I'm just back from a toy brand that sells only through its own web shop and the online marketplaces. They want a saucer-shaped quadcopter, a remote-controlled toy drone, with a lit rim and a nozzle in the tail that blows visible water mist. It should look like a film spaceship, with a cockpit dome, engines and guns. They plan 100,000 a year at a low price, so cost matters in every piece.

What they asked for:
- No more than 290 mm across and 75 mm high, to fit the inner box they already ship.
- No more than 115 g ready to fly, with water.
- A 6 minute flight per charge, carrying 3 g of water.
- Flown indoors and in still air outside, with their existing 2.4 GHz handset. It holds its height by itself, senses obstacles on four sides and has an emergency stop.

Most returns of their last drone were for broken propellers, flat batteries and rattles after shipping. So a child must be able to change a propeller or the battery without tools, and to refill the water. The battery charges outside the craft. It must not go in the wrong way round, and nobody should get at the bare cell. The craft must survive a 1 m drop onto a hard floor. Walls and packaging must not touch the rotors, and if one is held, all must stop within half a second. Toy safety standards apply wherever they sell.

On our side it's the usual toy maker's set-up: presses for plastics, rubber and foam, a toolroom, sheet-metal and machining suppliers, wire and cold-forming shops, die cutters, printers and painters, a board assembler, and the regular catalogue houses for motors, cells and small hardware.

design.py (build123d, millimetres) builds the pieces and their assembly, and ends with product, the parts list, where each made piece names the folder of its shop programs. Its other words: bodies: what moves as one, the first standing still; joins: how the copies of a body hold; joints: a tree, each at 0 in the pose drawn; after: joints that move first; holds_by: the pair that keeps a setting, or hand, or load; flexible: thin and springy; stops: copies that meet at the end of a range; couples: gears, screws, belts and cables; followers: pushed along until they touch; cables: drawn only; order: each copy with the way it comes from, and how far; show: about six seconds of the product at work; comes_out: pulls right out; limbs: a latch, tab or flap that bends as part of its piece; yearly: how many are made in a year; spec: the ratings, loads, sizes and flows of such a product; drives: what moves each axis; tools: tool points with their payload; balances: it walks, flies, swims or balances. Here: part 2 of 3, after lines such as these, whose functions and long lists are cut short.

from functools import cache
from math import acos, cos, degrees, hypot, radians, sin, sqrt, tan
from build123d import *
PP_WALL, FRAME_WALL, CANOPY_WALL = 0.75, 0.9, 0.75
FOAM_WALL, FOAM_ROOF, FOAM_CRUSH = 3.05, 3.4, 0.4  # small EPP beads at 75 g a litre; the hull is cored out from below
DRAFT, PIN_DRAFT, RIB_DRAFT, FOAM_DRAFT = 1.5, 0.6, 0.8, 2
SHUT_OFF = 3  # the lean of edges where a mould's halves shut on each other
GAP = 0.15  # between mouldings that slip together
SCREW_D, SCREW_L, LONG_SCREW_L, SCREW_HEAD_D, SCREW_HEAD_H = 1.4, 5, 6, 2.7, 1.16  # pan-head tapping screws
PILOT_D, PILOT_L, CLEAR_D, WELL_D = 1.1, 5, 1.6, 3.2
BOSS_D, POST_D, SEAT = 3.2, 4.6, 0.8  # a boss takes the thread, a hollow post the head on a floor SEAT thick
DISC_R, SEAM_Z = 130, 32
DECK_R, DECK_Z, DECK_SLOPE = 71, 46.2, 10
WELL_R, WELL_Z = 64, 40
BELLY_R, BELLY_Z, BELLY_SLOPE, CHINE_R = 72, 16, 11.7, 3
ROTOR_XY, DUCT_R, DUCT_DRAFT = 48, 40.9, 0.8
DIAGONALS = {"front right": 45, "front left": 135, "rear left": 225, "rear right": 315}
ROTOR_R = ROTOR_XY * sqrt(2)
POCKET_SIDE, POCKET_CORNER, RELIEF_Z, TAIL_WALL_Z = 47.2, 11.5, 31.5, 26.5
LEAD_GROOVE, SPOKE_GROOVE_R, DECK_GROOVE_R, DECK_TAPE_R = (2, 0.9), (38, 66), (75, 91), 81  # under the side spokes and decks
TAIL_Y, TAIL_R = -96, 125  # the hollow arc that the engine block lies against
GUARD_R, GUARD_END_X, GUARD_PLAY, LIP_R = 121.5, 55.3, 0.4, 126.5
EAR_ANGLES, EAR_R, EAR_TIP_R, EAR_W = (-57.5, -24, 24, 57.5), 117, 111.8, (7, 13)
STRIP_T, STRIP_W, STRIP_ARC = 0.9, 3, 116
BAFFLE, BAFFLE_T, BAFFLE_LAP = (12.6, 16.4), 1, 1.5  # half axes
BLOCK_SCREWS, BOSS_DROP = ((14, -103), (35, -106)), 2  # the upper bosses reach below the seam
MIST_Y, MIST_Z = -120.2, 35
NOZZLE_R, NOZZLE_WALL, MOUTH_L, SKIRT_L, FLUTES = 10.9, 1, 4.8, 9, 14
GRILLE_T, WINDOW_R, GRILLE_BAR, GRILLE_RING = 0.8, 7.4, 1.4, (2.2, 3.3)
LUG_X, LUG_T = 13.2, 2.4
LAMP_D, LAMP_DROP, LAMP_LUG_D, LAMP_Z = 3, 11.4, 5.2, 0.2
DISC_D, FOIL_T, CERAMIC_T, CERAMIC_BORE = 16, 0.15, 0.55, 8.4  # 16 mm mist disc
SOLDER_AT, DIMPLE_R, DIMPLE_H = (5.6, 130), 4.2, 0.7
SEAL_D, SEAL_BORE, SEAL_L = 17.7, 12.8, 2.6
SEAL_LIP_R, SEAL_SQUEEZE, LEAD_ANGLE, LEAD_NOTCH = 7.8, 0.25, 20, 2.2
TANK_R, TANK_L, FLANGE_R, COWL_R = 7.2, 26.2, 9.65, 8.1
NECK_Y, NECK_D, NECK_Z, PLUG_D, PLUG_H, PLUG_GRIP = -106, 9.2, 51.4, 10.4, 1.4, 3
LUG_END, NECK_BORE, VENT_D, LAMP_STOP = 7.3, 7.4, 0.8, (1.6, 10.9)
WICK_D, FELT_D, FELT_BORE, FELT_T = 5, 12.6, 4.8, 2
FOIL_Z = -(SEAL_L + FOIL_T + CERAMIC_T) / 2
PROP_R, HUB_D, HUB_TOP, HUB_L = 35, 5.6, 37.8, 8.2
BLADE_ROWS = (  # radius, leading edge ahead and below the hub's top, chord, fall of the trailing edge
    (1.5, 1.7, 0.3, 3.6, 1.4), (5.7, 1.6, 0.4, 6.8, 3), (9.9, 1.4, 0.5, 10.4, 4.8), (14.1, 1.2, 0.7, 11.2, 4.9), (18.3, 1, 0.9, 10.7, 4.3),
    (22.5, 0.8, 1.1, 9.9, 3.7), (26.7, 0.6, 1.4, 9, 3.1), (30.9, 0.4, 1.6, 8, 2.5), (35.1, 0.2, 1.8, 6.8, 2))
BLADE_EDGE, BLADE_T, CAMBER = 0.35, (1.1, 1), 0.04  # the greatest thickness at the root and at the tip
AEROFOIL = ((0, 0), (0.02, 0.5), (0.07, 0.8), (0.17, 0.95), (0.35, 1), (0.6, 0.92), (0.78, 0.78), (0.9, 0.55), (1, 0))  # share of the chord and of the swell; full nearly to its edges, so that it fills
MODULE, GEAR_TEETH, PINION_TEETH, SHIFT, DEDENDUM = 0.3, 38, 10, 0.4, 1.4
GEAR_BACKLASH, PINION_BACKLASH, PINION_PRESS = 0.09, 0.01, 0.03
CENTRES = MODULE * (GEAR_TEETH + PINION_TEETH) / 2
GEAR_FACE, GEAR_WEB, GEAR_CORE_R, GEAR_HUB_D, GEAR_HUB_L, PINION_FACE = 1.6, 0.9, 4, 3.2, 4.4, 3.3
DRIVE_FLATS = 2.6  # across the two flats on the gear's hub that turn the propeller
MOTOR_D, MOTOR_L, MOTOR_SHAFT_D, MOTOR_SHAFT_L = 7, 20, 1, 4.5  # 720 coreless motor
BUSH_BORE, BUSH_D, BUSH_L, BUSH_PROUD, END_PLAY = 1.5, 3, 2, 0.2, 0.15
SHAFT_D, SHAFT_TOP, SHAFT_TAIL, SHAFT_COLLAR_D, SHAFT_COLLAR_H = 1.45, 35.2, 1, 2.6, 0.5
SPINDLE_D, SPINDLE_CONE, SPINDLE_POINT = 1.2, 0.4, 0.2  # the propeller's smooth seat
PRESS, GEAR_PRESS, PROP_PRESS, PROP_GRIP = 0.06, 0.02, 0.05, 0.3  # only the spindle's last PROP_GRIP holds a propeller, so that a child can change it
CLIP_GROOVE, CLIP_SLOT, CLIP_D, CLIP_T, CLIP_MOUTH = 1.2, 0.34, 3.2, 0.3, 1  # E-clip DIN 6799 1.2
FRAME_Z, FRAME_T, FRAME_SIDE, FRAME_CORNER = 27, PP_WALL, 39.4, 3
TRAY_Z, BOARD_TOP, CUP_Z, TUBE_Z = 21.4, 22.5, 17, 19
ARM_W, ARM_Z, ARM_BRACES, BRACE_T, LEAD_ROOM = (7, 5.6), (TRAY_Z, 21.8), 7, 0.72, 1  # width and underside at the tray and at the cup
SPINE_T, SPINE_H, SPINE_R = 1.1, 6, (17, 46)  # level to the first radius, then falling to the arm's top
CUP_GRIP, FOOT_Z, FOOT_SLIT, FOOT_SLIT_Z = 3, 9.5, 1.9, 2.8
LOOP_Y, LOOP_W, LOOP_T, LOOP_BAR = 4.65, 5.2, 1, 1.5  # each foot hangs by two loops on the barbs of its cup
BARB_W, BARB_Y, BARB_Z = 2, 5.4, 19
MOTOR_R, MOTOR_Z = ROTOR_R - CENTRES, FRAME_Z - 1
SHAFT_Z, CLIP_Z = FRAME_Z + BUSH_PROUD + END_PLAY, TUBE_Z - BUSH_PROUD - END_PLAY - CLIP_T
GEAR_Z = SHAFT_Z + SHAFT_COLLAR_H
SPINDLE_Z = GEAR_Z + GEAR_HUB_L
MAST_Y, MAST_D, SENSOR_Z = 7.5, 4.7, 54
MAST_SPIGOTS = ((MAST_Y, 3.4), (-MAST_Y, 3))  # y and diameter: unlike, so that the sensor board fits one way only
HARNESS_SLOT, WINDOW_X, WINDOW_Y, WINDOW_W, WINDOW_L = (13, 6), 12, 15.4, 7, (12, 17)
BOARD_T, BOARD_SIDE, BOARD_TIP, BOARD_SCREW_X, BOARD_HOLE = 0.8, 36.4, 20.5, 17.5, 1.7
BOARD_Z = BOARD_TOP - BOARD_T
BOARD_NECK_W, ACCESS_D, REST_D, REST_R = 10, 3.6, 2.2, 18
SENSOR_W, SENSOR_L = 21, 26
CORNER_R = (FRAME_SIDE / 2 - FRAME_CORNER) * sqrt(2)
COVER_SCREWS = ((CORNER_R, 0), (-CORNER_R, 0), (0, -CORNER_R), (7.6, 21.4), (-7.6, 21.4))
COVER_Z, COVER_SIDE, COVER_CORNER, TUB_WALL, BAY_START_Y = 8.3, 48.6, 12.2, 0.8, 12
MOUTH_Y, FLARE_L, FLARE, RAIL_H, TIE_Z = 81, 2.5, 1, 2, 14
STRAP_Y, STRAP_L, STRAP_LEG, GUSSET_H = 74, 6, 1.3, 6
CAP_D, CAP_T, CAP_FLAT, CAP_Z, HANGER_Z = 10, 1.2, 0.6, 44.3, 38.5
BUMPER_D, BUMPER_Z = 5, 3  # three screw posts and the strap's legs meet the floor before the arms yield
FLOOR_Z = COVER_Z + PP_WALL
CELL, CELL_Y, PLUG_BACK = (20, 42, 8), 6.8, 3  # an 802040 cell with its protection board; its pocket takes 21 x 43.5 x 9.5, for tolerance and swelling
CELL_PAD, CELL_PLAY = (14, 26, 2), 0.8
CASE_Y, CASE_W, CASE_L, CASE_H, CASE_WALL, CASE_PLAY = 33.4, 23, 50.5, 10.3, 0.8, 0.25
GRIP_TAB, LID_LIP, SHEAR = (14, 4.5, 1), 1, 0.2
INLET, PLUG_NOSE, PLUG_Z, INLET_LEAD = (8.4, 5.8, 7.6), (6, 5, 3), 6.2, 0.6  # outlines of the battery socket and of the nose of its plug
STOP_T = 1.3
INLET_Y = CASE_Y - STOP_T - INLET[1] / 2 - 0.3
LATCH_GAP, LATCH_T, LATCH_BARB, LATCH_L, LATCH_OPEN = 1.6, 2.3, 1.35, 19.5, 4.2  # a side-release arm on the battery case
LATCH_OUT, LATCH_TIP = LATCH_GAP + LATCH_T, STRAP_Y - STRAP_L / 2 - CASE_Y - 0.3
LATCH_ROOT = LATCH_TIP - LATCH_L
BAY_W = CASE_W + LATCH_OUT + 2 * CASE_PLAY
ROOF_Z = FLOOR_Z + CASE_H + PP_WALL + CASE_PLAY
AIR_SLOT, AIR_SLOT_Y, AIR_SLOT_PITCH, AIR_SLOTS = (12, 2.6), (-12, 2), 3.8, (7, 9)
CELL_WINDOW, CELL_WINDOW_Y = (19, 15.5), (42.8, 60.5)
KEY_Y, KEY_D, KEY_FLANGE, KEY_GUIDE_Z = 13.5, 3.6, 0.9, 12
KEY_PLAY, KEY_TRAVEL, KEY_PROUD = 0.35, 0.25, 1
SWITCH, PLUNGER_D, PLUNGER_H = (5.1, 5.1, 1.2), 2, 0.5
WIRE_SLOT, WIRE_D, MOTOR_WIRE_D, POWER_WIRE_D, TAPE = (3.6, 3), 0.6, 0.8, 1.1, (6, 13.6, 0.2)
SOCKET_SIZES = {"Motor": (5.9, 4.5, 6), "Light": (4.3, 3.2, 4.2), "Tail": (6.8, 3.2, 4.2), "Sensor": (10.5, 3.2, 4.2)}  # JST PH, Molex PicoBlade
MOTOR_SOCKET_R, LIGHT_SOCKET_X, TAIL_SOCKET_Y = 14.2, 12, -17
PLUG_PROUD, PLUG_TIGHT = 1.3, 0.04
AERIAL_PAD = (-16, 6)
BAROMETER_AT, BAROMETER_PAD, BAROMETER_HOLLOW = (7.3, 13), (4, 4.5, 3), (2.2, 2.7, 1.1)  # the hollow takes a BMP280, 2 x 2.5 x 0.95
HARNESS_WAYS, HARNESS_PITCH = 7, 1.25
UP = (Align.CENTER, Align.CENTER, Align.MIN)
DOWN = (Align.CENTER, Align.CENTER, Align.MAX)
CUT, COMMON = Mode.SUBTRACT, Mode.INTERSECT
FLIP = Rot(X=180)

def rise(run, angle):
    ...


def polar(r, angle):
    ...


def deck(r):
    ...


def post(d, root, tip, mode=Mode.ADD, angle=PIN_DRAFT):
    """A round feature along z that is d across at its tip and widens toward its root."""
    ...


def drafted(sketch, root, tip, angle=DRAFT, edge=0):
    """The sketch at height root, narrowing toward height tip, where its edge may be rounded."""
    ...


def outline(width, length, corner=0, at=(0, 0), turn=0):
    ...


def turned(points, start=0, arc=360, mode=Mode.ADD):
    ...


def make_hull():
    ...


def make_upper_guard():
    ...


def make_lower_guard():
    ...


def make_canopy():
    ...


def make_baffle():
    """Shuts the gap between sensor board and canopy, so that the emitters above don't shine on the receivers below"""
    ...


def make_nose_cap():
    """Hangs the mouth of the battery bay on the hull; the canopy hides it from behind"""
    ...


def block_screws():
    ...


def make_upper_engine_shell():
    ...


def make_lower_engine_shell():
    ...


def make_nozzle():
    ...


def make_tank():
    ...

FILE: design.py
@cache
def make_seal():
    """A U-section ring round the disc's edge with a narrow lip on each face, drawn unsqueezed."""
    cheek = (SEAL_L - FOIL_T - CERAMIC_T) / 2
    bore, rim, out = SEAL_BORE / 2, DISC_D / 2, SEAL_D / 2
    dry = ((rim, -cheek), (bore, -cheek), (bore, 0), (SEAL_LIP_R - 0.45, 0), (SEAL_LIP_R - 0.2, SEAL_SQUEEZE), (SEAL_LIP_R + 0.2, SEAL_SQUEEZE), (SEAL_LIP_R + 0.45, 0), (out - 0.3, 0), (out, -cheek))
    with BuildPart() as seal:
        turned((*dry, *[(r, -SEAL_L - z) for r, z in dry[::-1]]))
        with Locations((0, 0, -cheek)), PolarLocations(rim, 1, LEAD_ANGLE - 90):  # the leads leave on the dry side
            Box(2.4, LEAD_NOTCH, 2, align=UP, mode=CUT)
    return seal.part


def make_mist_foil():
    with BuildPart() as foil:
        Cylinder(DISC_D / 2, FOIL_T, align=UP)
        with Locations((0, 0, DIMPLE_H - DIMPLE_R)):
            Sphere(DIMPLE_R, rotation=(90, 0, 0))
        split(bisect_by=Plane.XY)
    return foil.part


def make_mist_ceramic():
    with BuildPart() as ring:
        Cylinder(DISC_D / 2, CERAMIC_T, align=UP)
        Cylinder(CERAMIC_BORE / 2, CERAMIC_T, align=UP, mode=CUT)
        with Locations((*polar(*SOLDER_AT), CERAMIC_T)):
            Cone(0.8, 0.4, 0.5, align=UP)  # solder joint of its lead
    return ring.part


def make_wick():
    with BuildPart() as wick:
        Cylinder(WICK_D / 2, TANK_L - PP_WALL + FOIL_Z + 0.3, align=UP)
    return wick.part


@cache
def make_felt_washer():
    """Centres the wick and feeds it from the tank's floor."""
    with BuildPart() as washer:
        Cylinder(FELT_D / 2, FELT_T, align=UP)
        Cylinder(FELT_BORE / 2, FELT_T, align=UP, mode=CUT)
    return washer.part


@cache
def make_filler_plug():
    """Stands on z = 0, the top of the neck."""
    stem, rim = NECK_BORE / 2 + 0.3, PLUG_D / 2
    with BuildPart() as plug:
        turned(((0, 0), (stem - 1.1, 0), (stem - 1.1, -PLUG_GRIP), (stem - 0.5, -PLUG_GRIP), (stem, 0.8 - PLUG_GRIP), (stem, 0), (rim, 0), (rim, PLUG_H - 0.4), (rim - 0.4, PLUG_H),
                (rim - 1, PLUG_H), (rim - 1.2, PLUG_H + 1), (rim - 1.7, PLUG_H + 1), (rim - 1.9, PLUG_H + 0.2), (0, PLUG_H + 0.2)))
        add(drafted(outline(4.5, 3, 1, (0, 0.3 - rim)), 0, 1))  # tab to lift it by
        post(VENT_D, 0, PLUG_H + 0.2, CUT)  # lets air in as the water goes
    return plug.part


def make_lamp():
    with BuildPart() as lamp:  # T-1, 3 mm
        Cylinder(LAMP_D / 2, 5.2, align=UP)
        fillet(lamp.edges().group_by(Axis.Z)[-1], 1.35)
        Cylinder(1.9, 1, align=UP)
        with GridLocations(2.54, 1, 2, 1):
            Box(0.5, 0.5, 4, align=DOWN)
    return lamp.part


# ---------------------------------------------------------------- rotors
def blade_point(row, hand, share):
    """A point of a blade's cambered middle line, a share of the chord behind its nose, as (y, z) below the hub's top."""
    _, ahead, below, chord, fall = row
    return hand * (ahead - share * chord), 4 * CAMBER * chord * share * (1 - share) - below - BLADE_EDGE - share * fall


def blade(hand):
    with BuildPart() as body:
        for row in BLADE_ROWS:
            swell = BLADE_T[0] + (BLADE_T[1] - BLADE_T[0]) * row[0] / PROP_R - BLADE_EDGE
            middle = [(*blade_point(row, hand, share), (BLADE_EDGE + part * swell) / 2) for share, part in AEROFOIL]
            upper, lower = ([(y, z + side * half) for y, z, half in middle] for side in (1, -1))
            with BuildSketch(Plane.YZ.offset(row[0])):
                with BuildLine():
                    Spline(*upper)
                    Line(upper[-1], lower[-1])
                    Spline(*lower[::-1])
                    Line(lower[0], upper[0])
                make_face()
        loft()
        _, ahead, _, chord, _ = BLADE_ROWS[-1]
        tip = sqrt(PROP_R**2 - (chord / 2) ** 2)
        with BuildSketch():  # rounds the corners of the tip
            with Locations((tip - 3, hand * (ahead - chord / 2))):
                Rectangle(PROP_R, PROP_R, align=(Align.MAX, Align.CENTER))
                with Locations((-2, 0)):
                    RectangleRounded(10, chord + 2, 3)
        extrude(amount=-HUB_L, mode=COMMON)
    return body.part


def propeller(hand):
    """Hand 1 turns anticlockwise from above; the hub's top is z = 0."""
    with BuildPart() as prop:
        post(HUB_D - 0.2, -2, -HUB_L)
        post(HUB_D - 0.1, -2, 0, angle=DRAFT)
        with PolarLocations(0, 3):
            add(blade(hand))
        post(2.6, 0, -0.3, CUT, 30)
        # it sits on the gear's hub, which enters it, and grips the spindle above
        seat = SPINDLE_Z - HUB_TOP
        with BuildPart(mode=CUT):  # with flats to match the hub's
            post(GEAR_HUB_D + 0.1, -HUB_L, seat)
            add(drafted(outline(2 * GEAR_HUB_D, DRIVE_FLATS + 0.1), -HUB_L, seat, PIN_DRAFT), mode=COMMON)
        post(GEAR_HUB_D + 0.1, -HUB_L, 0.3 - HUB_L, CUT, 45)
        with Locations((0, 0, seat)):
            pressed_bore(SPINDLE_D - PROP_PRESS, SHAFT_TOP - SPINDLE_Z + 0.5)
            post(SPINDLE_D + 0.04, 0, SHAFT_TOP - SPINDLE_Z - SPINDLE_POINT - PROP_GRIP, CUT)  # slips over the rest
    return prop.part


@cache
def make_anticlockwise_propeller():
    return propeller(1)


@cache
def make_clockwise_propeller():
    return propeller(-1)


def spur(teeth, shift, backlash):
    """The outline of a 20 degree involute gear with a tooth on +x."""
    involute = lambda angle: tan(angle) - angle
    pressure, pitch = radians(20), MODULE * teeth / 2
    base, root, tip = pitch * cos(pressure), pitch + MODULE * (shift - DEDENDUM), pitch + MODULE * (shift + 1)
    thickness = MODULE * (radians(90) + 2 * shift * tan(pressure)) - backlash
    start = max(base, root)
    flank = [(r, degrees(thickness / (2 * pitch) + involute(pressure) - involute(acos(base / r)))) for r in (start, (start + tip) / 2, tip)]
    step, foot = 360 / teeth, flank[0][1]
    with BuildSketch() as gear:
        with BuildLine():
            for k in range(teeth):
                for side in (-1, 1):
                    ThreePointArc(*[polar(r, k * step + side * half) for r, half in flank])
                    if root < start:
                        Line(polar(root, k * step + side * foot), polar(start, k * step + side * foot))
                Line(*[polar(tip, k * step + side * flank[-1][1]) for side in (-1, 1)])
                Line(polar(root, k * step + foot), polar(root, (k + 1) * step - foot))
        make_face()
    return gear.sketch


def pressed_bore(d, length):
    """A bore through a hub on z = 0, with its lead-in."""
    Cylinder(d / 2, length, align=UP, mode=CUT)
    post(d, 0, 0.25, CUT, 45)


@cache
def make_gear():
    """Stands on z = 0, the shaft's collar."""
    with BuildPart() as gear:
        extrude(spur(GEAR_TEETH, -SHIFT, GEAR_BACKLASH), GEAR_FACE, dir=(0, 0, 1))
        Cylinder(GEAR_CORE_R, GEAR_FACE - GEAR_WEB, align=UP, mode=CUT)  # cored out under the web
        post(GEAR_HUB_D - 0.05, 0, GEAR_HUB_L)
        chamfer(gear.edges().group_by(Axis.Z)[-1], 0.2)
        with BuildPart(mode=CUT):  # leaves two flats on the hub
            with Locations((0, 0, GEAR_FACE)):
                Box(GEAR_HUB_D + 1, GEAR_HUB_D + 1, GEAR_HUB_L, align=UP)
            add(drafted(outline(2 * GEAR_HUB_D, DRIVE_FLATS), GEAR_FACE, GEAR_FACE + GEAR_HUB_L, PIN_DRAFT), mode=CUT)
        pressed_bore(SHAFT_D - GEAR_PRESS, GEAR_HUB_L)
    return gear.part


@cache
def make_pinion():
    """Pressed on by a flat punch, which stops on the end of the motor's shaft."""
    with BuildPart() as pinion:
        extrude(spur(PINION_TEETH, SHIFT, PINION_BACKLASH), PINION_FACE, dir=(0, 0, 1))
        pressed_bore(MOTOR_SHAFT_D - PINION_PRESS, PINION_FACE)
    return pinion.part


@cache
def make_rotor_shaft():
    """A plain journal below the collar, which is on z = 0; above it the gear's seat, and the thinner spindle for the propeller."""
    groove, step = CLIP_Z - SHAFT_Z, SPINDLE_Z - SHAFT_Z
    with BuildPart() as shaft:
        with Locations((0, 0, groove - SHAFT_TAIL)):
            Cylinder(SHAFT_D / 2, step - SPINDLE_CONE - groove + SHAFT_TAIL, align=UP)
        with Locations((0, 0, step)):
            Cone(SHAFT_D / 2, SPINDLE_D / 2, SPINDLE_CONE, align=DOWN)
            Cylinder(SPINDLE_D / 2, SHAFT_TOP - SPINDLE_Z, align=UP)
        ends = shaft.edges().group_by(Axis.Z)
        chamfer(ends[0] + ends[-1], SPINDLE_POINT)
        Cylinder(SHAFT_COLLAR_D / 2, SHAFT_COLLAR_H, align=UP)
        turned(((CLIP_GROOVE / 2, groove), (SHAFT_D, groove), (SHAFT_D, groove + CLIP_SLOT), (CLIP_GROOVE / 2, groove + CLIP_SLOT)), mode=CUT)
    return shaft.part


def make_clip():
    """Open toward -x."""
    with BuildPart() as clip:
        with BuildSketch():
            Circle(CLIP_D / 2)
            Circle(CLIP_GROOVE / 2, mode=CUT)
            half = CLIP_MOUTH / 2
            Polygon((0, half), (-half, half), (-CLIP_D / 2, 2 * half), (-CLIP_D / 2, -2 * half), (-half, -half), (0, -half), align=None, mode=CUT)
        extrude(amount=CLIP_T)
    return clip.part


def make_bush():
    with BuildPart() as bush:
        Cylinder(BUSH_D / 2, BUSH_L, align=UP)
        chamfer(bush.edges().filter_by(GeomType.CIRCLE), 0.15)
        Cylinder(BUSH_BORE / 2, BUSH_L, align=UP, mode=CUT)
    return bush.part


def make_motor_can():
    with BuildPart() as can:
        Cylinder(MOTOR_D / 2, MOTOR_L, align=DOWN)
        chamfer(can.edges().filter_by(GeomType.CIRCLE), 0.3)
        Cylinder(MOTOR_SHAFT_D / 2 + 0.02, MOTOR_L - 3, align=DOWN, mode=CUT)
    return can.part


def make_motor_rotor():
    with BuildPart() as rotor:
        Cylinder(MOTOR_SHAFT_D / 2, MOTOR_SHAFT_L, align=UP)
        Cylinder(MOTOR_SHAFT_D / 2, MOTOR_L - 3.05, align=DOWN)
    return rotor.part


def loop_eye(side):
    """A loop's eye, which narrows up to the barb, and the way to it through the loop's root."""
    top, low = BARB_Z + GAP, FOOT_SLIT_Z + 1
    lean = rise(top - FOOT_Z, SHUT_OFF)
    plan = lambda more: outline(BARB_W + 2 * (GAP + more), LOOP_T + 2 * more, at=(0, side * (LOOP_Y + LOOP_T / 2 + 0.08)))
    return drafted(plan(lean), FOOT_Z, top, SHUT_OFF) + drafted(plan(lean + rise(FOOT_Z - low, PIN_DRAFT)), low, FOOT_Z, PIN_DRAFT)


def foot_slit():
    mouth = FOOT_SLIT + 2 * rise(FOOT_Z - FOOT_SLIT_Z, SHUT_OFF)
    return drafted(outline(MOTOR_D, mouth, at=(-MOTOR_D / 2, 0)), FOOT_Z, FOOT_SLIT_Z, SHUT_OFF)


@cache
def make_foot():
    """A slit cap that carries the motor's lower end; the leads leave by the slit, toward -x."""
    bore, base, face = (MOTOR_D - PRESS) / 2, MOTOR_Z - MOTOR_L, LOOP_Y + LOOP_T
    out, top = bore + PP_WALL, BARB_Z + GAP + LOOP_BAR
    with BuildPart() as foot:
        with BuildSketch(Plane.YZ):
            Polygon((bore - 0.4, base), (face, FOOT_Z - 1), (face, FOOT_Z), (bore - 0.4, FOOT_Z), align=None)
        extrude(amount=LOOP_W / 2, both=True)
        add(drafted(outline(LOOP_W, LOOP_T, at=(0, LOOP_Y + LOOP_T / 2)), FOOT_Z, top, PIN_DRAFT) & drafted(outline(LOOP_W, 3 * face), FOOT_Z, top, SHUT_OFF))
        add(loop_eye(1), mode=CUT)
        mirror(about=Plane.XZ)
        turned(((0, 0), (1.5, 0), (2.2, 0.6), (out, base - 1), (out + rise(FOOT_Z - base + 1, PIN_DRAFT), FOOT_Z), (0, FOOT_Z)))
        turned(((0, FOOT_Z), (bore + 0.2, FOOT_Z), (bore, FOOT_Z - 0.6), (bore, base), (bore - 0.6, base), (bore - 0.6, base - 1.5), (1.4, 1), (0, 1)), mode=CUT)
        add(foot_slit(), mode=CUT)
    return foot.part


# ---------------------------------------------------------------- frame, boards and belly
def barb_band(z):
    """The width of a cup's barbs and of the pads over them, from the frame's top down to z."""
    width = BARB_W + 2 * rise(FRAME_Z - BARB_Z, SHUT_OFF)
    return drafted(outline(width, 2 * BARB_Y + 3, at=(MOTOR_R, 0)), FRAME_Z, z, SHUT_OFF)


def arm_under(x):
    """The height of an arm's sloping underside."""
    return ARM_Z[0] + (ARM_Z[1] - ARM_Z[0]) * (x - FRAME_SIDE / 2) / (MOTOR_R - FRAME_SIDE / 2)


def under_arm(lift):
    """All that lies under an arm's underside, lifted so much."""
    with BuildPart() as room:
        with BuildSketch(Plane.XZ):
            Polygon((0, 0), (ROTOR_R, 0), (ROTOR_R, arm_under(ROTOR_R) + lift), (0, arm_under(0) + lift), align=None)
        extrude(amount=ARM_W[0], both=True)
    return room.part


def girder():
    """A tapered channel along +x, braced by zigzag ribs against twisting; the motor's leads lie under the ribs."""
    root, cup = FRAME_SIDE / 2 - 0.1, MOTOR_R - MOTOR_D / 2 - FRAME_WALL + 0.3
    half = lambda x, inset: (ARM_W[0] + (ARM_W[1] - ARM_W[0]) * (x - root) / (cup - root)) / 2 - inset
    with BuildSketch() as plan:
        Polygon(*[(x, side * half(x, 0)) for x, side in ((root - 0.4, -1), (MOTOR_R, -1), (MOTOR_R, 1), (root - 0.4, 1))], align=None)
    with BuildSketch() as channel:
        Polygon(*[(x, side * half(x, FRAME_T + 0.03)) for x, side in ((root, -1), (MOTOR_R, -1), (MOTOR_R, 1), (root, 1))], align=None)
    with BuildSketch() as cells:
        add(channel.sketch)
        knees = [Vector(x, (-1) ** k * half(x, FRAME_WALL / 2)) for k in range(ARM_BRACES + 1) for x in [root + k * (cup - root) / ARM_BRACES]]
        for a, b in zip(knees, knees[1:]):
            SlotCenterPoint((a + b) / 2, b, BRACE_T, mode=CUT)
    with BuildPart() as beam:
        add(drafted(plan.sketch, FRAME_Z, TRAY_Z - 0.1, PIN_DRAFT))
        add(under_arm(0), mode=CUT)
        add([drafted(cell, TRAY_Z - 0.1, FRAME_Z - FRAME_T, PIN_DRAFT) for cell in cells.faces()], mode=CUT)
        add(drafted(channel.sketch, TRAY_Z - 0.1, FRAME_Z, PIN_DRAFT) & under_arm(LEAD_ROOM), mode=CUT)
    return beam.part


def spine():
    """A rib on top of the arm, which carries its bending over the tray's rim."""
    start, (knee, end), top = MAST_Y * sqrt(2), SPINE_R, FRAME_Z + SPINE_H
    with BuildPart() as rib:
        with BuildSketch(Plane.XZ):
            Polygon((start, FRAME_Z), (end, FRAME_Z), (knee, top), (start, top), align=None)
        extrude(amount=SPINE_T, both=True)
        add(drafted(outline(2 * ROTOR_R, SPINE_T), FRAME_Z, top, PIN_DRAFT), mode=COMMON)
    return rib.part


def arm():
    """The girder ends in the motor's cup and the tube for the rotor shaft."""
    with BuildPart() as pod:
        add([girder(), spine()])
        add(drafted(outline(CENTRES, BUSH_D, at=(ROTOR_R - CENTRES / 2, 0)), FRAME_Z, TUBE_Z + 1, PIN_DRAFT))
        with Locations((ROTOR_R, 0)):
            post(BUSH_D + 2 * FRAME_WALL, FRAME_Z, TUBE_Z)
            seat, deep = (BUSH_D - PRESS) / 2, BUSH_L - BUSH_PROUD
            turned(((0, TUBE_Z), (seat + 0.2, TUBE_Z), (seat, TUBE_Z + 0.3), (seat, TUBE_Z + deep), (1.1, TUBE_Z + deep), (1, FRAME_Z - deep), (seat, FRAME_Z - deep), (seat, FRAME_Z - 0.3), (seat + 0.2, FRAME_Z), (0, FRAME_Z)), mode=CUT)
        with Locations((MOTOR_R, 0)):
            post(MOTOR_D + 2 * FRAME_WALL, FRAME_Z, CUP_Z)
        with BuildPart():  # barbs for the foot
            with BuildSketch(Plane.YZ.offset(MOTOR_R)):
                cup = MOTOR_D / 2 + FRAME_WALL
                barb = ((cup - 0.1, CUP_Z + 0.2), (BARB_Y, BARB_Z - 0.3), (BARB_Y, BARB_Z), (cup + 0.24, BARB_Z), (cup + 0.13, FRAME_Z))
                Polygon(*barb, *[(-y, z) for y, z in barb[::-1]], align=None)
            extrude(amount=BARB_W, both=True)
            add(barb_band(CUP_Z), mode=COMMON)
        with Locations((MOTOR_R, 0)):
            seat, mouth = (MOTOR_D - PRESS) / 2, MODULE * (PINION_TEETH / 2 + 2)
            turned(((0, CUP_Z), (seat + 0.3, CUP_Z), (seat + 0.1, CUP_Z + 0.4), (seat + 0.02, MOTOR_Z - CUP_GRIP), (seat + 0.02 - rise(CUP_GRIP, PIN_DRAFT), MOTOR_Z), (mouth, MOTOR_Z), (mouth + 0.1, FRAME_Z), (0, FRAME_Z)), mode=CUT)
    return pod.part


def board_rests():
    return [*[polar(REST_R, angle) for angle in DIAGONALS.values()], (0, -BOARD_TIP)]


@cache
def make_frame():
    ceiling = FRAME_Z - FRAME_T
    masts = ((0, MAST_Y), (0, -MAST_Y))
    with BuildPart() as frame:
        # tray with windows and a rim, on whose notch the flight board's neck lies
        add(drafted(outline(FRAME_SIDE, FRAME_SIDE, FRAME_CORNER, turn=45), FRAME_Z, TRAY_Z, PIN_DRAFT))
        inside = FRAME_SIDE - 2 * FRAME_T - 0.15
        add(drafted(outline(inside, inside, FRAME_CORNER - FRAME_T, turn=45), TRAY_Z, ceiling, PIN_DRAFT), mode=CUT)
        add(drafted(outline(BOARD_NECK_W + 0.8, 12, at=(0, CORNER_R)), TRAY_Z, BOARD_TOP, PIN_DRAFT), mode=CUT)
        with BuildSketch(Plane.XY.offset(ceiling)):
            RectangleRounded(*HARNESS_SLOT, 1.5)
            for r, length, start in zip((WINDOW_X, WINDOW_Y), WINDOW_L, (0, 90)):
                with PolarLocations(r, 2, start):
                    SlotOverall(length, WINDOW_W, rotation=90)
        extrude(amount=FRAME_T, mode=CUT)
        with PolarLocations(0, 4, 45):
            add(arm())
        # bosses for the belly cover; bosses for the flight board, and rests behind its motor and tail sockets
        with Locations(*COVER_SCREWS[:3]):
            post(2 * FRAME_CORNER - 1.3, ceiling, TRAY_Z)
        with Locations(*COVER_SCREWS):
            post(BOSS_D, FRAME_Z, BELLY_Z)
            post(PILOT_D, BELLY_Z, BELLY_Z + PILOT_L + 0.5, CUT)
            post(CLEAR_D, FRAME_Z, BELLY_Z + PILOT_L + 1.5, CUT)
        with PolarLocations(BOARD_SCREW_X, 2):
            post(BOSS_D, ceiling, BOARD_TOP)
            post(PILOT_D, BOARD_TOP, FRAME_Z, CUT)
        with Locations(*board_rests()):
            post(REST_D, ceiling, BOARD_TOP)
        # a square of ribs ties the arms' spines to each other, and to the hollow masts for the sensor board and the canopy
        add(drafted(outline(2 * MAST_Y + SPINE_T, 2 * MAST_Y + SPINE_T, SPINE_T), FRAME_Z, FRAME_Z + SPINE_H, PIN_DRAFT))
        add(drafted(outline(2 * MAST_Y - SPINE_T + 0.12, 2 * MAST_Y - SPINE_T + 0.12), FRAME_Z + SPINE_H, FRAME_Z, PIN_DRAFT), mode=CUT)
        with Locations(*masts):
            post(MAST_D, FRAME_Z, SENSOR_Z)
        for y, d in MAST_SPIGOTS:
            with Locations((0, y)):
                post(d - 0.3, SENSOR_Z, SENSOR_Z + BOARD_T, angle=10)
        with Locations(*masts):
            post(WELL_D, ceiling, SENSOR_Z - FRAME_WALL, CUT)
            post(CLEAR_D, SENSOR_Z - FRAME_WALL, SENSOR_Z + BOARD_T, CUT)
    return frame.part


@cache
def make_flight_board():
    """Its neck carries the battery socket and keys it in the frame; two holes let the canopy's screws through."""
    with BuildPart() as board:
        with BuildSketch() as plan:
            Rectangle(BOARD_SIDE, BOARD_SIDE, rotation=45)
            with Locations((0, -BOARD_TIP)):
                Rectangle(2 * BOARD_TIP, 2 * BOARD_SIDE, align=(Align.CENTER, Align.MIN), mode=COMMON)
            Rectangle(BOARD_NECK_W, INLET_Y + INLET[1] / 2, align=(Align.CENTER, Align.MIN))
            fillet(plan.vertices().group_by(Axis.Y)[-2], 1)
            with PolarLocations(BOARD_SCREW_X, 2):
                Circle(BOARD_HOLE / 2, mode=CUT)
            with PolarLocations(MAST_Y, 2, 90):
                Circle(ACCESS_D / 2, mode=CUT)
        extrude(amount=BOARD_T)
    return board.part


@cache
def make_sensor_board():
    with BuildPart() as board:
        with BuildSketch():
            SlotOverall(SENSOR_L, SENSOR_W, rotation=90)
            for y, d in MAST_SPIGOTS:
                with Locations((0, y)):
                    Circle(d / 2 + 0.03, mode=CUT)
        extrude(amount=BOARD_T)
    return board.part


def make_barometer_pad():
    """Open-cell foam that keeps daylight and the rotors' draught off the barometer's port."""
    with BuildPart() as pad:
        Box(*BAROMETER_PAD, align=UP)
        Box(*BAROMETER_HOLLOW, align=UP, mode=CUT)
    return pad.part


def make_socket(kind):
    """A shrouded header with a keyway in one wall."""
    length, width, height = SOCKET_SIZES[kind]
    with BuildPart() as socket:
        Box(length, width, height, align=UP)
        with Locations((0, 0, 1.2)):
            Box(length - 1, width - 1, height, align=UP, mode=CUT)
            with Locations((0, width / 2)):
                Box(1, 2, height, align=UP, mode=CUT)
    return socket.part


def make_plug(kind):
    length, width, height = SOCKET_SIZES[kind]
    with BuildPart() as plug:
        with Locations((0, 0, 1.2)):
            Box(length - 1 + PLUG_TIGHT, width - 1 + PLUG_TIGHT, height - 1.2, align=UP)
            with Locations((0, width / 2 - 0.5)):
                Box(0.9, 0.9, height - 1.2, align=UP)
        with Locations((0, 0, height)):
            Box(length - 0.2, width - 0.2, PLUG_PROUD, align=UP)
    return plug.part


def make_switch_body():
    with BuildPart() as body:
        Box(*SWITCH, align=DOWN)
        with Locations((0, 0, -SWITCH[2])):
            Cylinder(PLUNGER_D / 2 + 0.05, 0.6 + KEY_TRAVEL, align=UP, mode=CUT)
    return body.part


def make_switch_plunger():
    with BuildPart() as plunger:
        with Locations((0, 0, -SWITCH[2] - PLUNGER_H)):
            Cylinder(PLUNGER_D / 2, PLUNGER_H + 0.6, align=UP)
    return plunger.part


@cache
def make_power_button():
    with BuildPart() as button:
        post(KEY_D - 0.1, KEY_GUIDE_Z, COVER_Z - KEY_PROUD)
        fillet(button.edges().group_by(Axis.Z)[0], 0.5)
        with Locations((0, 0, KEY_GUIDE_Z)):
            Cylinder(KEY_D / 2 + 1, KEY_FLANGE, align=UP)
        post(PLUNGER_D, KEY_GUIDE_Z, BOARD_Z - SWITCH[2] - PLUNGER_H - KEY_PLAY)
    return button.part


def bay_mouth(inset):
    """The flare that leads the battery in, at its sides and floor; with an inset, the room in it."""
    with BuildPart() as mouth:
        for y, more in ((MOUTH_Y, 0), (MOUTH_Y + FLARE_L, FLARE)):
            top, low = BAY_W / 2 + PP_WALL - inset + more, COVER_Z + inset - more
            foot = top - rise(BELLY_Z - low, PIN_DRAFT)
            with BuildSketch(Plane.XZ.offset(-y)), Locations((LATCH_OUT / 2, 0)):
                Polygon((-foot, low), (foot, low), (top, BELLY_Z), (-top, BELLY_Z), align=None)
        loft(ruled=True)
        split(bisect_by=Plane((0, MOUTH_Y + FLARE_L, BELLY_Z), z_dir=(0, -1, rise(1, SHUT_OFF))))  # its end leans back toward the floor
    return mouth.part


def belly_form(inset):
    """Tub and battery bay; with an inset, the room in them, which is open at the front."""
    wall = inset * TUB_WALL / PP_WALL
    with BuildPart() as form:
        add(drafted(outline(COVER_SIDE - 2 * wall, COVER_SIDE - 2 * wall, COVER_CORNER - wall, turn=45), BELLY_Z, COVER_Z + inset, DRAFT))
        top = BAY_W / 2 + PP_WALL - inset
        foot = top - rise(BELLY_Z - COVER_Z - inset, PIN_DRAFT)
        with BuildSketch(Plane.XZ.offset(-MOUTH_Y)), Locations((LATCH_OUT / 2, 0)):
            Polygon((-foot, COVER_Z + inset), (foot, COVER_Z + inset), (top, BELLY_Z), (-top, BELLY_Z), align=None)
        extrude(amount=MOUTH_Y - BAY_START_Y)
        add(bay_mouth(inset))
    return form.part


def strap_band():
    """The length of the strap and of the window under it, which narrows upward."""
    low = BUMPER_Z - 1
    return drafted(outline(2 * BAY_W, STRAP_L + 2 * rise(BELLY_Z - low, SHUT_OFF), at=(0, STRAP_Y)), low, HANGER_Z, SHUT_OFF)


def under_strap():
    """The room between the strap's legs, open through the bay's floor."""
    return drafted(outline(BAY_W + 0.42, 2 * STRAP_L, at=(LATCH_OUT / 2, STRAP_Y)), BUMPER_Z - 1, ROOF_Z, PIN_DRAFT) & strap_band()


def strap():
    """Boxes the bay's mouth and hangs it on the nose cap by a hollow post; its legs are skids, and the battery's barb catches behind the right one."""
    top = ROOF_Z + FRAME_WALL
    with BuildPart() as gusset:
        with BuildSketch(Plane.XZ.offset(-STRAP_Y)):
            Polygon((-CASE_W / 2, top), (CASE_W / 2, top), (0, top + GUSSET_H), align=None)
        extrude(amount=1, both=True)
        add(drafted(outline(2 * CASE_W, FRAME_WALL, at=(0, STRAP_Y)), top, top + GUSSET_H, RIB_DRAFT), mode=COMMON)
    with BuildPart() as bow:
        plan = outline(BAY_W + 2 * STRAP_LEG + 0.2, STRAP_L, at=(LATCH_OUT / 2, STRAP_Y))
        add([drafted(plan, BELLY_Z, top, PIN_DRAFT) & strap_band(), drafted(plan, BELLY_Z, BUMPER_Z, PIN_DRAFT)])
        add(gusset.part)
        with Locations((0, STRAP_Y)):
            post(MAST_D, top, HANGER_Z)
            post(WELL_D, ROOF_Z, HANGER_Z - SEAT, CUT)
            post(CLEAR_D, HANGER_Z - SEAT, HANGER_Z, CUT)
    return bow.part


def plug_notch():
    return drafted(outline(PLUG_NOSE[0] + 1.6, 3, at=(0, CASE_Y - STOP_T / 2)), BELLY_Z, FLOOR_Z + PLUG_Z - 0.8, 15)

@cache
def make_belly_cover():
    stop, rail = CASE_Y - STOP_T / 2, CASE_W / 2 + GAP
    with BuildPart() as cover:
        add(belly_form(0))
        add(belly_form(PP_WALL), mode=CUT)
        # wall that stops the battery, tied to the two front posts
        add(drafted(outline(BAY_W + 0.6, STOP_T, at=(LATCH_OUT / 2, stop)), FLOOR_Z, BELLY_Z, PIN_DRAFT))
        add(plug_notch(), mode=CUT)
        add([drafted(outline(FRAME_WALL, stop - y, at=(x, (stop + y) / 2)), FLOOR_Z, TIE_Z, PIN_DRAFT) for x, y in COVER_SCREWS[3:]])
        # a rail under the latch guides the battery, and refuses it upside down
        add(drafted(outline(FRAME_WALL, MOUTH_Y - stop, 0.4, (rail + FRAME_WALL / 2, (MOUTH_Y + stop) / 2)), FLOOR_Z, FLOOR_Z + RAIL_H, PIN_DRAFT))
        add(strap())
        add(under_strap(), mode=CUT)
        with BuildSketch(Plane.YZ):  # a ramp where the floor begins again
            sill = STRAP_Y - STRAP_L / 2
            Polygon((sill - 1.8, FLOOR_Z), (sill, FLOOR_Z - 0.45), (sill, FLOOR_Z), align=None)
        extrude(amount=CASE_W / 2, both=True, mode=CUT)
        # screw posts and the button's guide
        with Locations(*COVER_SCREWS):
            post(POST_D, FLOOR_Z, BELLY_Z)
        with Locations(*COVER_SCREWS[:3]):
            post(BUMPER_D, COVER_Z, BUMPER_Z)
        with Locations(*COVER_SCREWS):
            post(WELL_D, BUMPER_Z, BELLY_Z - SEAT, CUT)
            post(CLEAR_D, BELLY_Z - SEAT, BELLY_Z, CUT)
        with Locations((0, KEY_Y)):
            post(KEY_D + 2, FLOOR_Z, KEY_GUIDE_Z)
            post(KEY_D + 0.3, COVER_Z, KEY_GUIDE_Z, CUT)
        # air slots for the barometer, and windows under the cell
        with BuildSketch(Plane.XY.offset(COVER_Z)):
            for y, count in zip(AIR_SLOT_Y, AIR_SLOTS):
                with Locations((0, y)), GridLocations(AIR_SLOT_PITCH, 1, count, 1):
                    SlotOverall(*AIR_SLOT, rotation=90)
            with Locations(*[(0, y) for y in CELL_WINDOW_Y]):
                RectangleRounded(*CELL_WINDOW, 3)
        extrude(amount=PP_WALL, mode=CUT)
    return cover.part


# ---------------------------------------------------------------- battery: y runs from the plug's end
def case_plan(inset=0):
    return outline(CASE_W - 2 * inset, CASE_L - 2 * inset, 2 - inset, (0, CASE_L / 2))


def plug_window():
    return drafted(outline(PLUG_NOSE[0] + 0.2 + 2 * rise(CASE_H - PLUG_Z, SHUT_OFF), 3), CASE_H, PLUG_Z, SHUT_OFF)


@cache
def make_battery_case():
    wall, back, face = CASE_W / 2, CASE_W / 2 + LATCH_GAP, CASE_W / 2 + LATCH_OUT
    with BuildSketch() as latch:  # a ramp, the root and the arm, which meets the case's wall before it yields
        Polygon((wall - 0.5, LATCH_ROOT - 9), (face, LATCH_ROOT - 3.5), (face, LATCH_TIP), (back, LATCH_TIP), (back, LATCH_ROOT), (wall - 0.5, LATCH_ROOT), align=None)
    with BuildSketch() as barb:
        Polygon((face - 0.3, LATCH_TIP - 8), (face + LATCH_BARB, LATCH_TIP - 2.5), (face + LATCH_BARB, LATCH_TIP), (face - 1, LATCH_TIP), (face - 1, LATCH_TIP - 8), align=None)
    with BuildPart() as case:
        add(drafted(case_plan(), CASE_H, 0, PIN_DRAFT, 0.6))
        add(drafted(latch.sketch, CASE_H, RAIL_H + 0.4, PIN_DRAFT))
        add(drafted(barb.sketch, CASE_H, BELLY_Z - FLOOR_Z + 0.4, PIN_DRAFT))
        with Locations((wall + 1.4, LATCH_ROOT - 2.4)):  # cores the root
            post(2.2, CASE_H, RAIL_H + 0.4 + CASE_WALL, CUT)
        # tab with a bead to pull it by
        width, length, thick = GRIP_TAB
        add(drafted(outline(width, length + 2, 1.5, (0, CASE_L + length / 2 - 1)), CASE_H, CASE_H - thick, PIN_DRAFT))
        add(drafted(outline(width - 2, 1, 0.4, (0, CASE_L + length - 0.7)), CASE_H - thick, CASE_H - 2 * thick, PIN_DRAFT))
        add(drafted(case_plan(CASE_WALL), CASE_H, CASE_WALL, PIN_DRAFT), mode=CUT)
        # two ribs carry the plug and stop the cell; horns on them stand behind its flange
        with GridLocations(PLUG_NOSE[0] + 1.6, 1, 2, 1):
            end = CELL_Y - CELL_PLAY
            add(drafted(outline(1.3, end - 0.5, at=(0, end / 2 + 0.25)), CASE_WALL, PLUG_Z, PIN_DRAFT))
            add(drafted(outline(1.1, 1.4, at=(0, PLUG_BACK + 0.8)), PLUG_Z, PLUG_Z + PLUG_NOSE[2] - 0.5, PIN_DRAFT))
        add(plug_window(), mode=CUT)
    return case.part


@cache
def make_battery_lid():
    """Its lip is a pilot below, and above it a shear joint for the ultrasonic weld, drawn as moulded, before SHEAR melts."""
    with BuildPart() as lid:
        extrude(case_plan(CASE_WALL + 0.05), -LID_LIP)
        extrude(case_plan(CASE_WALL - SHEAR), -LID_LIP / 2)
        extrude(case_plan(CASE_WALL + PP_WALL + 0.05), -LID_LIP, mode=CUT)
        extrude(case_plan(), PP_WALL)
        # a tongue shuts the notch over the plug
        extrude(outline(PLUG_NOSE[0] + 0.3, CASE_WALL + 0.2, at=(0, CASE_WALL / 2 + 0.15)), -LID_LIP)
    return lid.part


def make_cell():
    with BuildPart() as cell:
        Box(*CELL, align=UP)
        fillet(cell.edges().filter_by(Axis.Y), 2)
    return cell.part


def make_cell_pad():
    """Stuck on the cell, and drawn before the lid squeezes it."""
    with BuildPart() as pad:
        Box(*CELL_PAD, align=UP)
    return pad.part


def make_battery_plug():
    width, length, height = PLUG_NOSE
    with BuildPart() as plug:
        Box(width, length, height, align=(Align.CENTER, Align.MAX, Align.MIN))
        chamfer(plug.faces().sort_by(Axis.Y)[0].edges(), INLET_LEAD)
        Box(width, PLUG_BACK, height, align=(Align.CENTER, Align.MIN, Align.MIN))
        with Locations((0, PLUG_BACK)):
            Box(width + 3, PLUG_BACK - CASE_WALL - 0.35, height, align=(Align.CENTER, Align.MAX, Align.MIN))
    return plug.part


def make_battery_socket():
    """Hangs from the board at z = 0; its mouth is a funnel."""
    width, length, height = PLUG_NOSE
    mouth = Plane((0, INLET[1] / 2, FLOOR_Z + PLUG_Z + height / 2 - BOARD_Z), x_dir=(1, 0, 0), z_dir=(0, -1, 0))
    with BuildPart() as socket:
        Box(*INLET, align=DOWN)
        with BuildSketch(mouth):
            Rectangle(width + 0.2, height + 0.2)
        extrude(amount=length - STOP_T, mode=CUT)
        with BuildSketch(mouth):
            Rectangle(width + 0.2 + 2 * INLET_LEAD, height + 0.2 + 2 * INLET_LEAD)
        extrude(amount=INLET_LEAD, taper=45, mode=CUT)
    return socket.part


def make_light_strip():
    with BuildPart() as strip:
        low, high = RELIEF_Z, RELIEF_Z + STRIP_W
        turned(((LIP_R, low), (LIP_R + STRIP_T, low), (LIP_R + STRIP_T, high), (LIP_R, high)), -STRIP_ARC / 2, STRIP_ARC)
    return strip.part


def make_tape():
    with BuildPart() as tape:
        Box(*TAPE, align=DOWN)
    return tape.part


def make_screw(length):
    with BuildPart() as screw:
        shank, head = SCREW_D / 2, SCREW_HEAD_D / 2
        turned(((0, -length), (0.15, -length), (shank, 0.8 * SCREW_D - length), (shank, 0), (head, 0), (head, 0.67), (head - 0.4, SCREW_HEAD_H), (0, SCREW_HEAD_H)))
        with Locations((0, 0, SCREW_HEAD_H)):
            for turn in (0, 90):
                Box(1.5, 0.35, 0.6, rotation=(0, 0, turn), align=DOWN, mode=CUT)
    return screw.part


# ---------------------------------------------------------------- places
MIST = Location((0, MIST_Y, MIST_Z), (90, 0, 0))
BATTERY = Pos(0, CASE_Y, FLOOR_Z)
ARMS = [Rot(Z=angle) for angle in DIAGONALS.values()]
SIDES = [Rot(Z=0), Rot(Z=180)]
HUBS = {name: Pos(*polar(ROTOR_R, angle), HUB_TOP) * Rot(Z=angle + 180 / GEAR_TEETH) for name, angle in DIAGONALS.items()}  # turned like the gears, whose flats they fit
PROPELLERS = {"front right": "Anticlockwise propeller-1", "front left": "Clockwise propeller-1", "rear left": "Anticlockwise propeller-2", "rear right": "Clockwise propeller-2"}
SOCKETS = {
    "Motor": [way * Pos(MOTOR_SOCKET_R, 0, BOARD_Z) * Rot(Z=90) * FLIP for way in ARMS],
    "Light": [way * Pos(LIGHT_SOCKET_X, 0, BOARD_Z) * Rot(Z=90) * FLIP for way in SIDES],
    "Tail": [Pos(0, TAIL_SOCKET_Y, BOARD_Z) * FLIP],
    "Sensor": [Pos(Z=BOARD_TOP), Pos(Z=SENSOR_Z) * FLIP],
}
TAPES = [*[way * Pos(ROTOR_XY, 0, WELL_Z - FOAM_ROOF) * Rot(Z=90) for way in SIDES], Rot(Z=270) * Pos(ROTOR_XY, 0, RELIEF_Z),
         *[way * Pos(DECK_TAPE_R, 0, deck(DECK_TAPE_R) - FOAM_WALL) * Rot(Y=DECK_SLOPE) for way in SIDES]]
SCREWS = {
    "nozzle": [MIST * Pos(side * LUG_X, 0, GRILLE_T - LUG_T + SEAT) for side in (-1, 1)],
    "engine": [Pos(x, y, SEAM_Z - BOSS_DROP - SEAT) * FLIP for x, y in block_screws()],
    "guards": [way * Pos(*polar(EAR_R, angle), SEAM_Z - SEAT) * FLIP for way in SIDES for angle in EAR_ANGLES],
    "board": [way * Pos(BOARD_SCREW_X, 0, BOARD_Z) * FLIP for way in SIDES],
    "belly": [*[Pos(x, y, BELLY_Z - SEAT) * FLIP for x, y in COVER_SCREWS], Pos(0, STRAP_Y, HANGER_Z - SEAT) * FLIP],
}

if __name__ == "__main__":
    screw, long_screw, tape = make_screw(SCREW_L), make_screw(LONG_SCREW_L), make_tape()
    bush, clip, can, rotor, strip = make_bush(), make_clip(), make_motor_can(), make_motor_rotor(), make_light_strip()
    assembly = Compound(children=[
        Location() * make_hull(),  # Hull-1
        *[way * make_upper_guard() for way in SIDES],  # Upper guard
        *[way * make_lower_guard() for way in SIDES],  # Lower guard
        *[way * strip for way in SIDES],  # Light strip
        Location() * make_canopy(),  # Canopy-1
        Pos(Z=SENSOR_Z - BAFFLE_T) * make_baffle(),  # Baffle-1
        Pos(0, STRAP_Y, CAP_Z) * make_nose_cap(),  # Nose cap-1
        Pos(Z=SEAM_Z) * make_upper_engine_shell(),  # Upper engine shell-1
        Pos(Z=SEAM_Z) * Rot(Y=180) * make_lower_engine_shell(),  # Lower engine shell-1
        MIST * make_tank(),  # Tank-1
        MIST * Pos(Z=PP_WALL - TANK_L) * make_felt_washer(),  # Felt washer-1
        MIST * Pos(Z=PP_WALL - TANK_L) * make_wick(),  # Wick-1
        MIST * make_seal(),  # Seal-1
        MIST * Pos(Z=FOIL_Z) * make_mist_foil(),  # Mist foil-1
        MIST * Pos(Z=FOIL_Z + FOIL_T) * make_mist_ceramic(),  # Mist ceramic-1
        MIST * make_nozzle(),  # Nozzle-1
        MIST * Pos(0, -LAMP_DROP, LAMP_Z) * make_lamp(),  # Tail lamp-1
        Pos(0, NECK_Y, NECK_Z) * make_filler_plug(),  # Filler plug-1
        Location() * make_frame(),  # Frame-1
        *[way * Pos(ROTOR_R, 0, z) * bush for z in (FRAME_Z + BUSH_PROUD - BUSH_L, TUBE_Z - BUSH_PROUD) for way in ARMS],  # Bush
        *[way * Pos(MOTOR_R, 0, MOTOR_Z) * can for way in ARMS],  # Motor can
        *[way * Pos(MOTOR_R, 0, MOTOR_Z) * rotor for way in ARMS],  # Motor rotor
        *[way * Pos(MOTOR_R, 0, MOTOR_Z + MOTOR_SHAFT_L - PINION_FACE) * make_pinion() for way in ARMS],  # Pinion
        *[way * Pos(X=MOTOR_R) * make_foot() for way in ARMS],  # Foot
        *[way * Pos(ROTOR_R, 0, SHAFT_Z) * make_rotor_shaft() for way in ARMS],  # Rotor shaft
        *[way * Pos(ROTOR_R, 0, CLIP_Z) * clip for way in ARMS],  # E-clip
        *[way * Pos(ROTOR_R, 0, GEAR_Z) * Rot(Z=180 / GEAR_TEETH) * make_gear() for way in ARMS],  # Gear
        *[HUBS[name] * make_anticlockwise_propeller() for name in ("front right", "rear left")],  # Anticlockwise propeller
        *[HUBS[name] * make_clockwise_propeller() for name in ("front left", "rear right")],  # Clockwise propeller
        Pos(Z=SENSOR_Z) * make_sensor_board(),  # Sensor board-1
        Pos(Z=BOARD_Z) * make_flight_board(),  # Flight board-1
        Pos(*BAROMETER_AT, BOARD_TOP) * make_barometer_pad(),  # Barometer pad-1
        *[place * make_socket("Motor") for place in SOCKETS["Motor"]],  # Motor socket
        *[place * make_plug("Motor") for place in SOCKETS["Motor"]],  # Motor plug
        *[place * make_socket("Light") for place in SOCKETS["Light"]],  # Light socket
        *[place * make_plug("Light") for place in SOCKETS["Light"]],  # Light plug
        SOCKETS["Tail"][0] * make_socket("Tail"),  # Tail socket-1
        SOCKETS["Tail"][0] * make_plug("Tail"),  # Tail plug-1
        *[place * make_socket("Sensor") for place in SOCKETS["Sensor"]],  # Sensor socket
        *[place * make_plug("Sensor") for place in SOCKETS["Sensor"]],  # Sensor plug
        Pos(0, KEY_Y, BOARD_Z) * make_switch_body(),  # Power switch-1
        Pos(0, KEY_Y, BOARD_Z) * make_switch_plunger(),  # Switch plunger-1
        Pos(Y=KEY_Y) * make_power_button(),  # Power button-1
        Location() * make_belly_cover(),  # Belly cover-1
        Pos(0, INLET_Y, BOARD_Z) * make_battery_socket(),  # Battery socket-1
        BATTERY * make_battery_case(),  # Battery case-1
        BATTERY * Pos(Z=CASE_H) * make_battery_lid(),  # Battery lid-1
        BATTERY * Pos(0, CELL_Y + CELL[1] / 2, CASE_WALL) * make_cell(),  # Cell-1
        BATTERY * Pos(0, CELL_Y + CELL[1] / 2, CASE_WALL + CELL[2]) * make_cell_pad(),  # Cell pad-1
        BATTERY * Pos(Z=PLUG_Z) * make_battery_plug(),  # Battery plug-1
        *[place * screw for places in SCREWS.values() for place in places],  # Screw
        *[way * Pos(0, MAST_Y, SENSOR_Z - FRAME_WALL) * FLIP * long_screw for way in SIDES],  # Long screw
        *[place * tape for place in TAPES],  # Tape
    ])


# ---------------------------------------------------------------- product
def copies(name, count=4, first=1):
    return [f"{name}-{k}" for k in range(first, first + count)]


def screws(where):
    earlier = list(SCREWS)[: list(SCREWS).index(where)]
    return copies("Screw", len(SCREWS[where]), 1 + sum(len(SCREWS[name]) for name in earlier))


def moulded(name, material, finish):
    return {name: {"folder": name.lower().replace(" ", "_"), "material": material, "finish": finish}}


def put(names, way, travel):
    return {"put": names, "from": way, "travel": travel}


def lead(colour, points, turn=0, d=WIRE_D, body="hull"):
    """A wire through (point, direction) pairs, turned about z."""
    about = lambda v: [round(c, 3) for c in Vector(v).rotate(Axis.Z, turn)]
    return {"d": d, "finish": f"{colour} plastic", "through": [[body, about(point), about(way)] for point, way in points]}


X, Y, Z, X_, Y_, Z_ = (1, 0, 0), (0, 1, 0), (0, 0, 1), (-1, 0, 0), (0, -1, 0), (0, 0, -1)
SLOT_Z = BELLY_Z + WIRE_SLOT[1] / 2
UNDER_DECK = (1, 0, -rise(1, DECK_SLOPE))
MOTOR_LEADS = (("red", "blue"), ("white", "black"))  # pins 1 and 2 of a clockwise and of an anticlockwise motor


def plug_end(kind):
    return BOARD_Z - SOCKET_SIZES[kind][2] - PLUG_PROUD


def motor_lead(side):
    """From the motor's base through the foot's slit, along the arm under its ribs and down to its plug."""
    y, base, up, drop = side * 0.45, MOTOR_Z - MOTOR_L, MOTOR_R - 5.6, FRAME_SIDE / 2 + 1.3
    channel = [((x, y, arm_under(x) + LEAD_ROOM / 2), (-1, 0, arm_under(0) - arm_under(1))) for x in (up - 3, drop + 3)]
    return [((MOTOR_R - 1, y, base), Z_), ((MOTOR_R - 3.4, y, base - 2.4), X_), ((up, y, base), Z), ((up, y, arm_under(up) - 2.5), Z), *channel, ((drop, y, TRAY_Z - 2.5), Z_),
            ((drop, y, plug_end("Motor")), Z_), (((drop + MOTOR_SOCKET_R) / 2, 1.7 * y, plug_end("Motor") - 3.4), X_), ((MOTOR_SOCKET_R, side, plug_end("Motor")), Z)]


def spoke_lead(x, y, side, z, lane, tape_z):
    """From a plug at x, y round the corner boss, through the pocket's wall and up to the tape under the +x spoke."""
    end = plug_end("Light")
    taped = [((ROTOR_XY + way * TAPE[0], side * lane, tape_z), X) for way in (-1, 1)]
    return [((x, y, end), Z_), ((x + 2.6, y + side * 1.2, end - 2.8), (1, side * 0.4, 0)), ((CORNER_R + 1, side * 3.1, z), X), ((CORNER_R + 5.5, side * 1.1, z), (1, -side * 0.2, 0)), ((CORNER_R + 8.5, side * 0.8, z), X), ((CORNER_R + 13, side * lane, z + 5), Z), ((CORNER_R + 13, side * lane, tape_z - 6), Z), *taped]


def light_lead(side):
    """Taped in its grooves under spoke and deck, and under the hull's lip to the strip."""
    strip, y, roof = LIP_R + STRIP_T / 2, side * 0.45, WELL_Z - FOAM_ROOF + LEAD_GROOVE[1] / 2
    groove = [((r, y, deck(r) - FOAM_WALL + LEAD_GROOVE[1] / 2), UNDER_DECK) for r in (DECK_GROOVE_R[0] + 2, DECK_GROOVE_R[1] - 4)]
    lip = [((r, y, RELIEF_Z - 0.5), X) for r in (strip - 7, strip - 2)]
    return spoke_lead(LIGHT_SOCKET_X, side * 0.6, side, SLOT_Z, 0.45, roof) + [((WELL_R, y, roof), X)] + groove + lip + [((strip, y, RELIEF_Z), (1, 0, 2))]


def lamp_lead(side):
    under_tail = ((-TAIL_Y - 2, side * 1.1, TAIL_WALL_Z - 1.4), X)
    return spoke_lead(-TAIL_SOCKET_Y, side * 1.9, side, SLOT_Z - 0.4, 1.9, RELIEF_Z + WIRE_D / 2) + [under_tail, ((LAMP_Z - MIST_Y - 4, side * 1.27, MIST_Z - LAMP_DROP), X)]


def mist_lead(side):
    """Under the engine block, inside the nozzle's skirt and through the notches of tank and seal."""
    beside = lambda back, r: (-MIST_Y - back, polar(r, LEAD_ANGLE + 2.5 * side)[1], MIST_Z - polar(r, LEAD_ANGLE + 2.5 * side)[0])
    under_tail = ((-TAIL_Y - 2, side * 0.4, TAIL_WALL_Z - 0.6), X)
    inward = (0, -sin(radians(LEAD_ANGLE)), cos(radians(LEAD_ANGLE)))
    notch = FLANGE_R - 0.35
    return spoke_lead(-TAIL_SOCKET_Y, side * 0.6, side, SLOT_Z + 0.5, 0.6, RELIEF_Z + WIRE_D / 2) + [under_tail, (beside(SKIRT_L + 2, notch), X), (beside(SEAL_L - 0.3, notch), X), (beside(0.35, DISC_D / 2 - 0.4), inward)]


def harness_lead(k):
    """Folded between the masts, with slack to plug it in before the sensor board is set on them."""
    x, start, bend = (k - HARNESS_WAYS // 2) * HARNESS_PITCH, BOARD_TOP + SOCKET_SIZES["Sensor"][2] + PLUG_PROUD, 2
    folds = ((0, 0, Z), (1, 1, Y), (2, 2, Z), (1, 3, Y_), (-1, 3, Y_), (-2, 4, Z), (-1, 5, Y), (1, 5, Y), (2, 6, Z), (1, 7, Y_), (0, 8, Z))  # in bend radii
    return [((x, y * bend, start + z * bend), way) for y, z, way in folds] + [((x, 0, SENSOR_Z + BOARD_TOP - start), Z)]


# Rails
#   VBAT  3.7 V from the cell, whose plug enters the 12 A socket J9 on the flight board: 4.2 A in hover, 8.7 A at most; the cell's over-current cut-off is the fuse
#   +3V0  from the regulator U5, 60 mA, latched on by the power key: controller, radio, gyro, barometer, sensor board
# Loads
#   four like motors, 1.2 A each in hover and 2 A flat out on a full cell, pulsed at 96 kHz: MOSFETs Q1 to Q4, JST PH sockets J1 to J4, leads in the arms; no brakes or encoders
#     all four sockets have plus on pin 1; a motor's leads set its sense, and reach only the socket at the root of its own arm
#     red (plus) and blue leads at J1 and J3, for the anticlockwise propellers; white (plus) and black, on the opposite brushes, at J2 and J4, for the clockwise ones
#     each motor's shunt, R16 to R19, has an amplifier, U6 to U9, which gives 0.5 V an ampere; the controller holds the current to the plugs' 2 A, and stops all four if one stays at that limit and under 2 V, its duty times the cell's voltage, for 0.2 s
#   two light strips, 0.1 A each: Q5, sockets J5 and J6, leads under the side spokes and decks
#   mist disc, 108 kHz, 1.2 W: Q6 with the tapped coil L1, tuned and held to 0.4 A by the shunt R20; tail lamp, 8 mA: Q5; both by J7 and the leads under the rear spoke
#   four infrared emitters and two receivers: controller pins, J8 and the 7-way harness between the masts
#   stop: a radio command, or the key held down, takes the four gates low, where resistors keep them
cables = [
    *[lead(colour, motor_lead(side), angle, MOTOR_WIRE_D) for k, angle in enumerate(DIAGONALS.values()) for side, colour in zip((-1, 1), MOTOR_LEADS[k % 2])],
    *[lead(colour, light_lead(side), angle) for angle in (0, 180) for side, colour in ((-1, "red"), (1, "black"))],
    *[lead("black", way(side), 270) for way in (lamp_lead, mist_lead) for side in (-1, 1)],
    *[lead(colour, [((x, CASE_Y + y, FLOOR_Z + PLUG_Z + PLUG_NOSE[2] / 2), Y) for y in (PLUG_BACK, CELL_Y)], d=POWER_WIRE_D, body="battery") for x, colour in ((1.5, "red"), (-1.5, "black"))],
    *[lead("grey", harness_lead(k)) for k in range(HARNESS_WAYS)],
    lead("white", [((*AERIAL_PAD, BOARD_Z), Z_), ((*AERIAL_PAD, FLOOR_Z + 3.5), Z_), ((AERIAL_PAD[0], AERIAL_PAD[1] - 3, FLOOR_Z + 0.5), Y_), ((AERIAL_PAD[0], AERIAL_PAD[1] - 19, FLOOR_Z + 0.5), Y_)]),  # quarter-wave aerial
]

MOTOR = "coreless DC motor 720, 7 x 20 mm, knurled shaft, either direction, 3.7 V 2 A, 0.5 ohm, 75000 rpm"
MIST_DISC = "ultrasonic mist disc 16 mm, 108 kHz, 1.3 W"
TACT = "tactile switch TS-1187A, 1.6 N"
CONNECTORS = {"Motor": "JST PH 2-way 2 A", "Light": "Molex PicoBlade 2-way 1 A", "Tail": "Molex PicoBlade 4-way 1 A", "Sensor": "Molex PicoBlade 7-way 1 A"}
BLACK, SMOKE, TURQUOISE = "#1b1b1d plastic", "#454341 plastic", "#2fd3de plastic"
ROTORS = list(enumerate(DIAGONALS, 1))
board_sockets = [(kind, k) for kind, places in SOCKETS.items() for k in range(1, len(places) + 1)]


def flight():
    phases = (((1, 1, 1, 1), 1.2), ((3, 3, 3, 3), 1.2), ((2, 2, 3, 3), 1), ((2, 3, 3, 2), 1), ((3, 2, 3, 2), 1))
    angles = dict.fromkeys(DIAGONALS, 0)
    for turns, seconds in phases:
        for name, count in zip(DIAGONALS, turns):
            angles[name] += count * (360 if PROPELLERS[name].startswith("Anticlockwise") else -360)
        yield {"move": {f"{name} propeller": angle for name, angle in angles.items()}, "seconds": seconds, "steady": True}


product = {
    "name": "Saucer quadcopter with mist nozzle",
    "yearly": 100000,
    "pieces": {
        **moulded("Hull", "foam", "#1f1f20 plastic"),  # expanded PP beads, 75 g a litre: 12 g
        **moulded("Upper guard", "PP", SMOKE),
        **moulded("Lower guard", "PP", SMOKE),
        **moulded("Canopy", "PP", "#3b3b3a plastic"),  # a smoky grade that passes infrared
        **moulded("Upper engine shell", "PP", BLACK),
        **moulded("Lower engine shell", "PP", BLACK),
        **moulded("Tank", "PP", BLACK),
        **moulded("Nozzle", "PP", BLACK),
        **moulded("Seal", "silicone", "#b9bcc1 rubber"),
        **moulded("Filler plug", "TPE", "black rubber"),
        **moulded("Frame", "PP", BLACK),
        **moulded("Foot", "PP", BLACK),
        **moulded("Pinion", "PA6", "white plastic"),
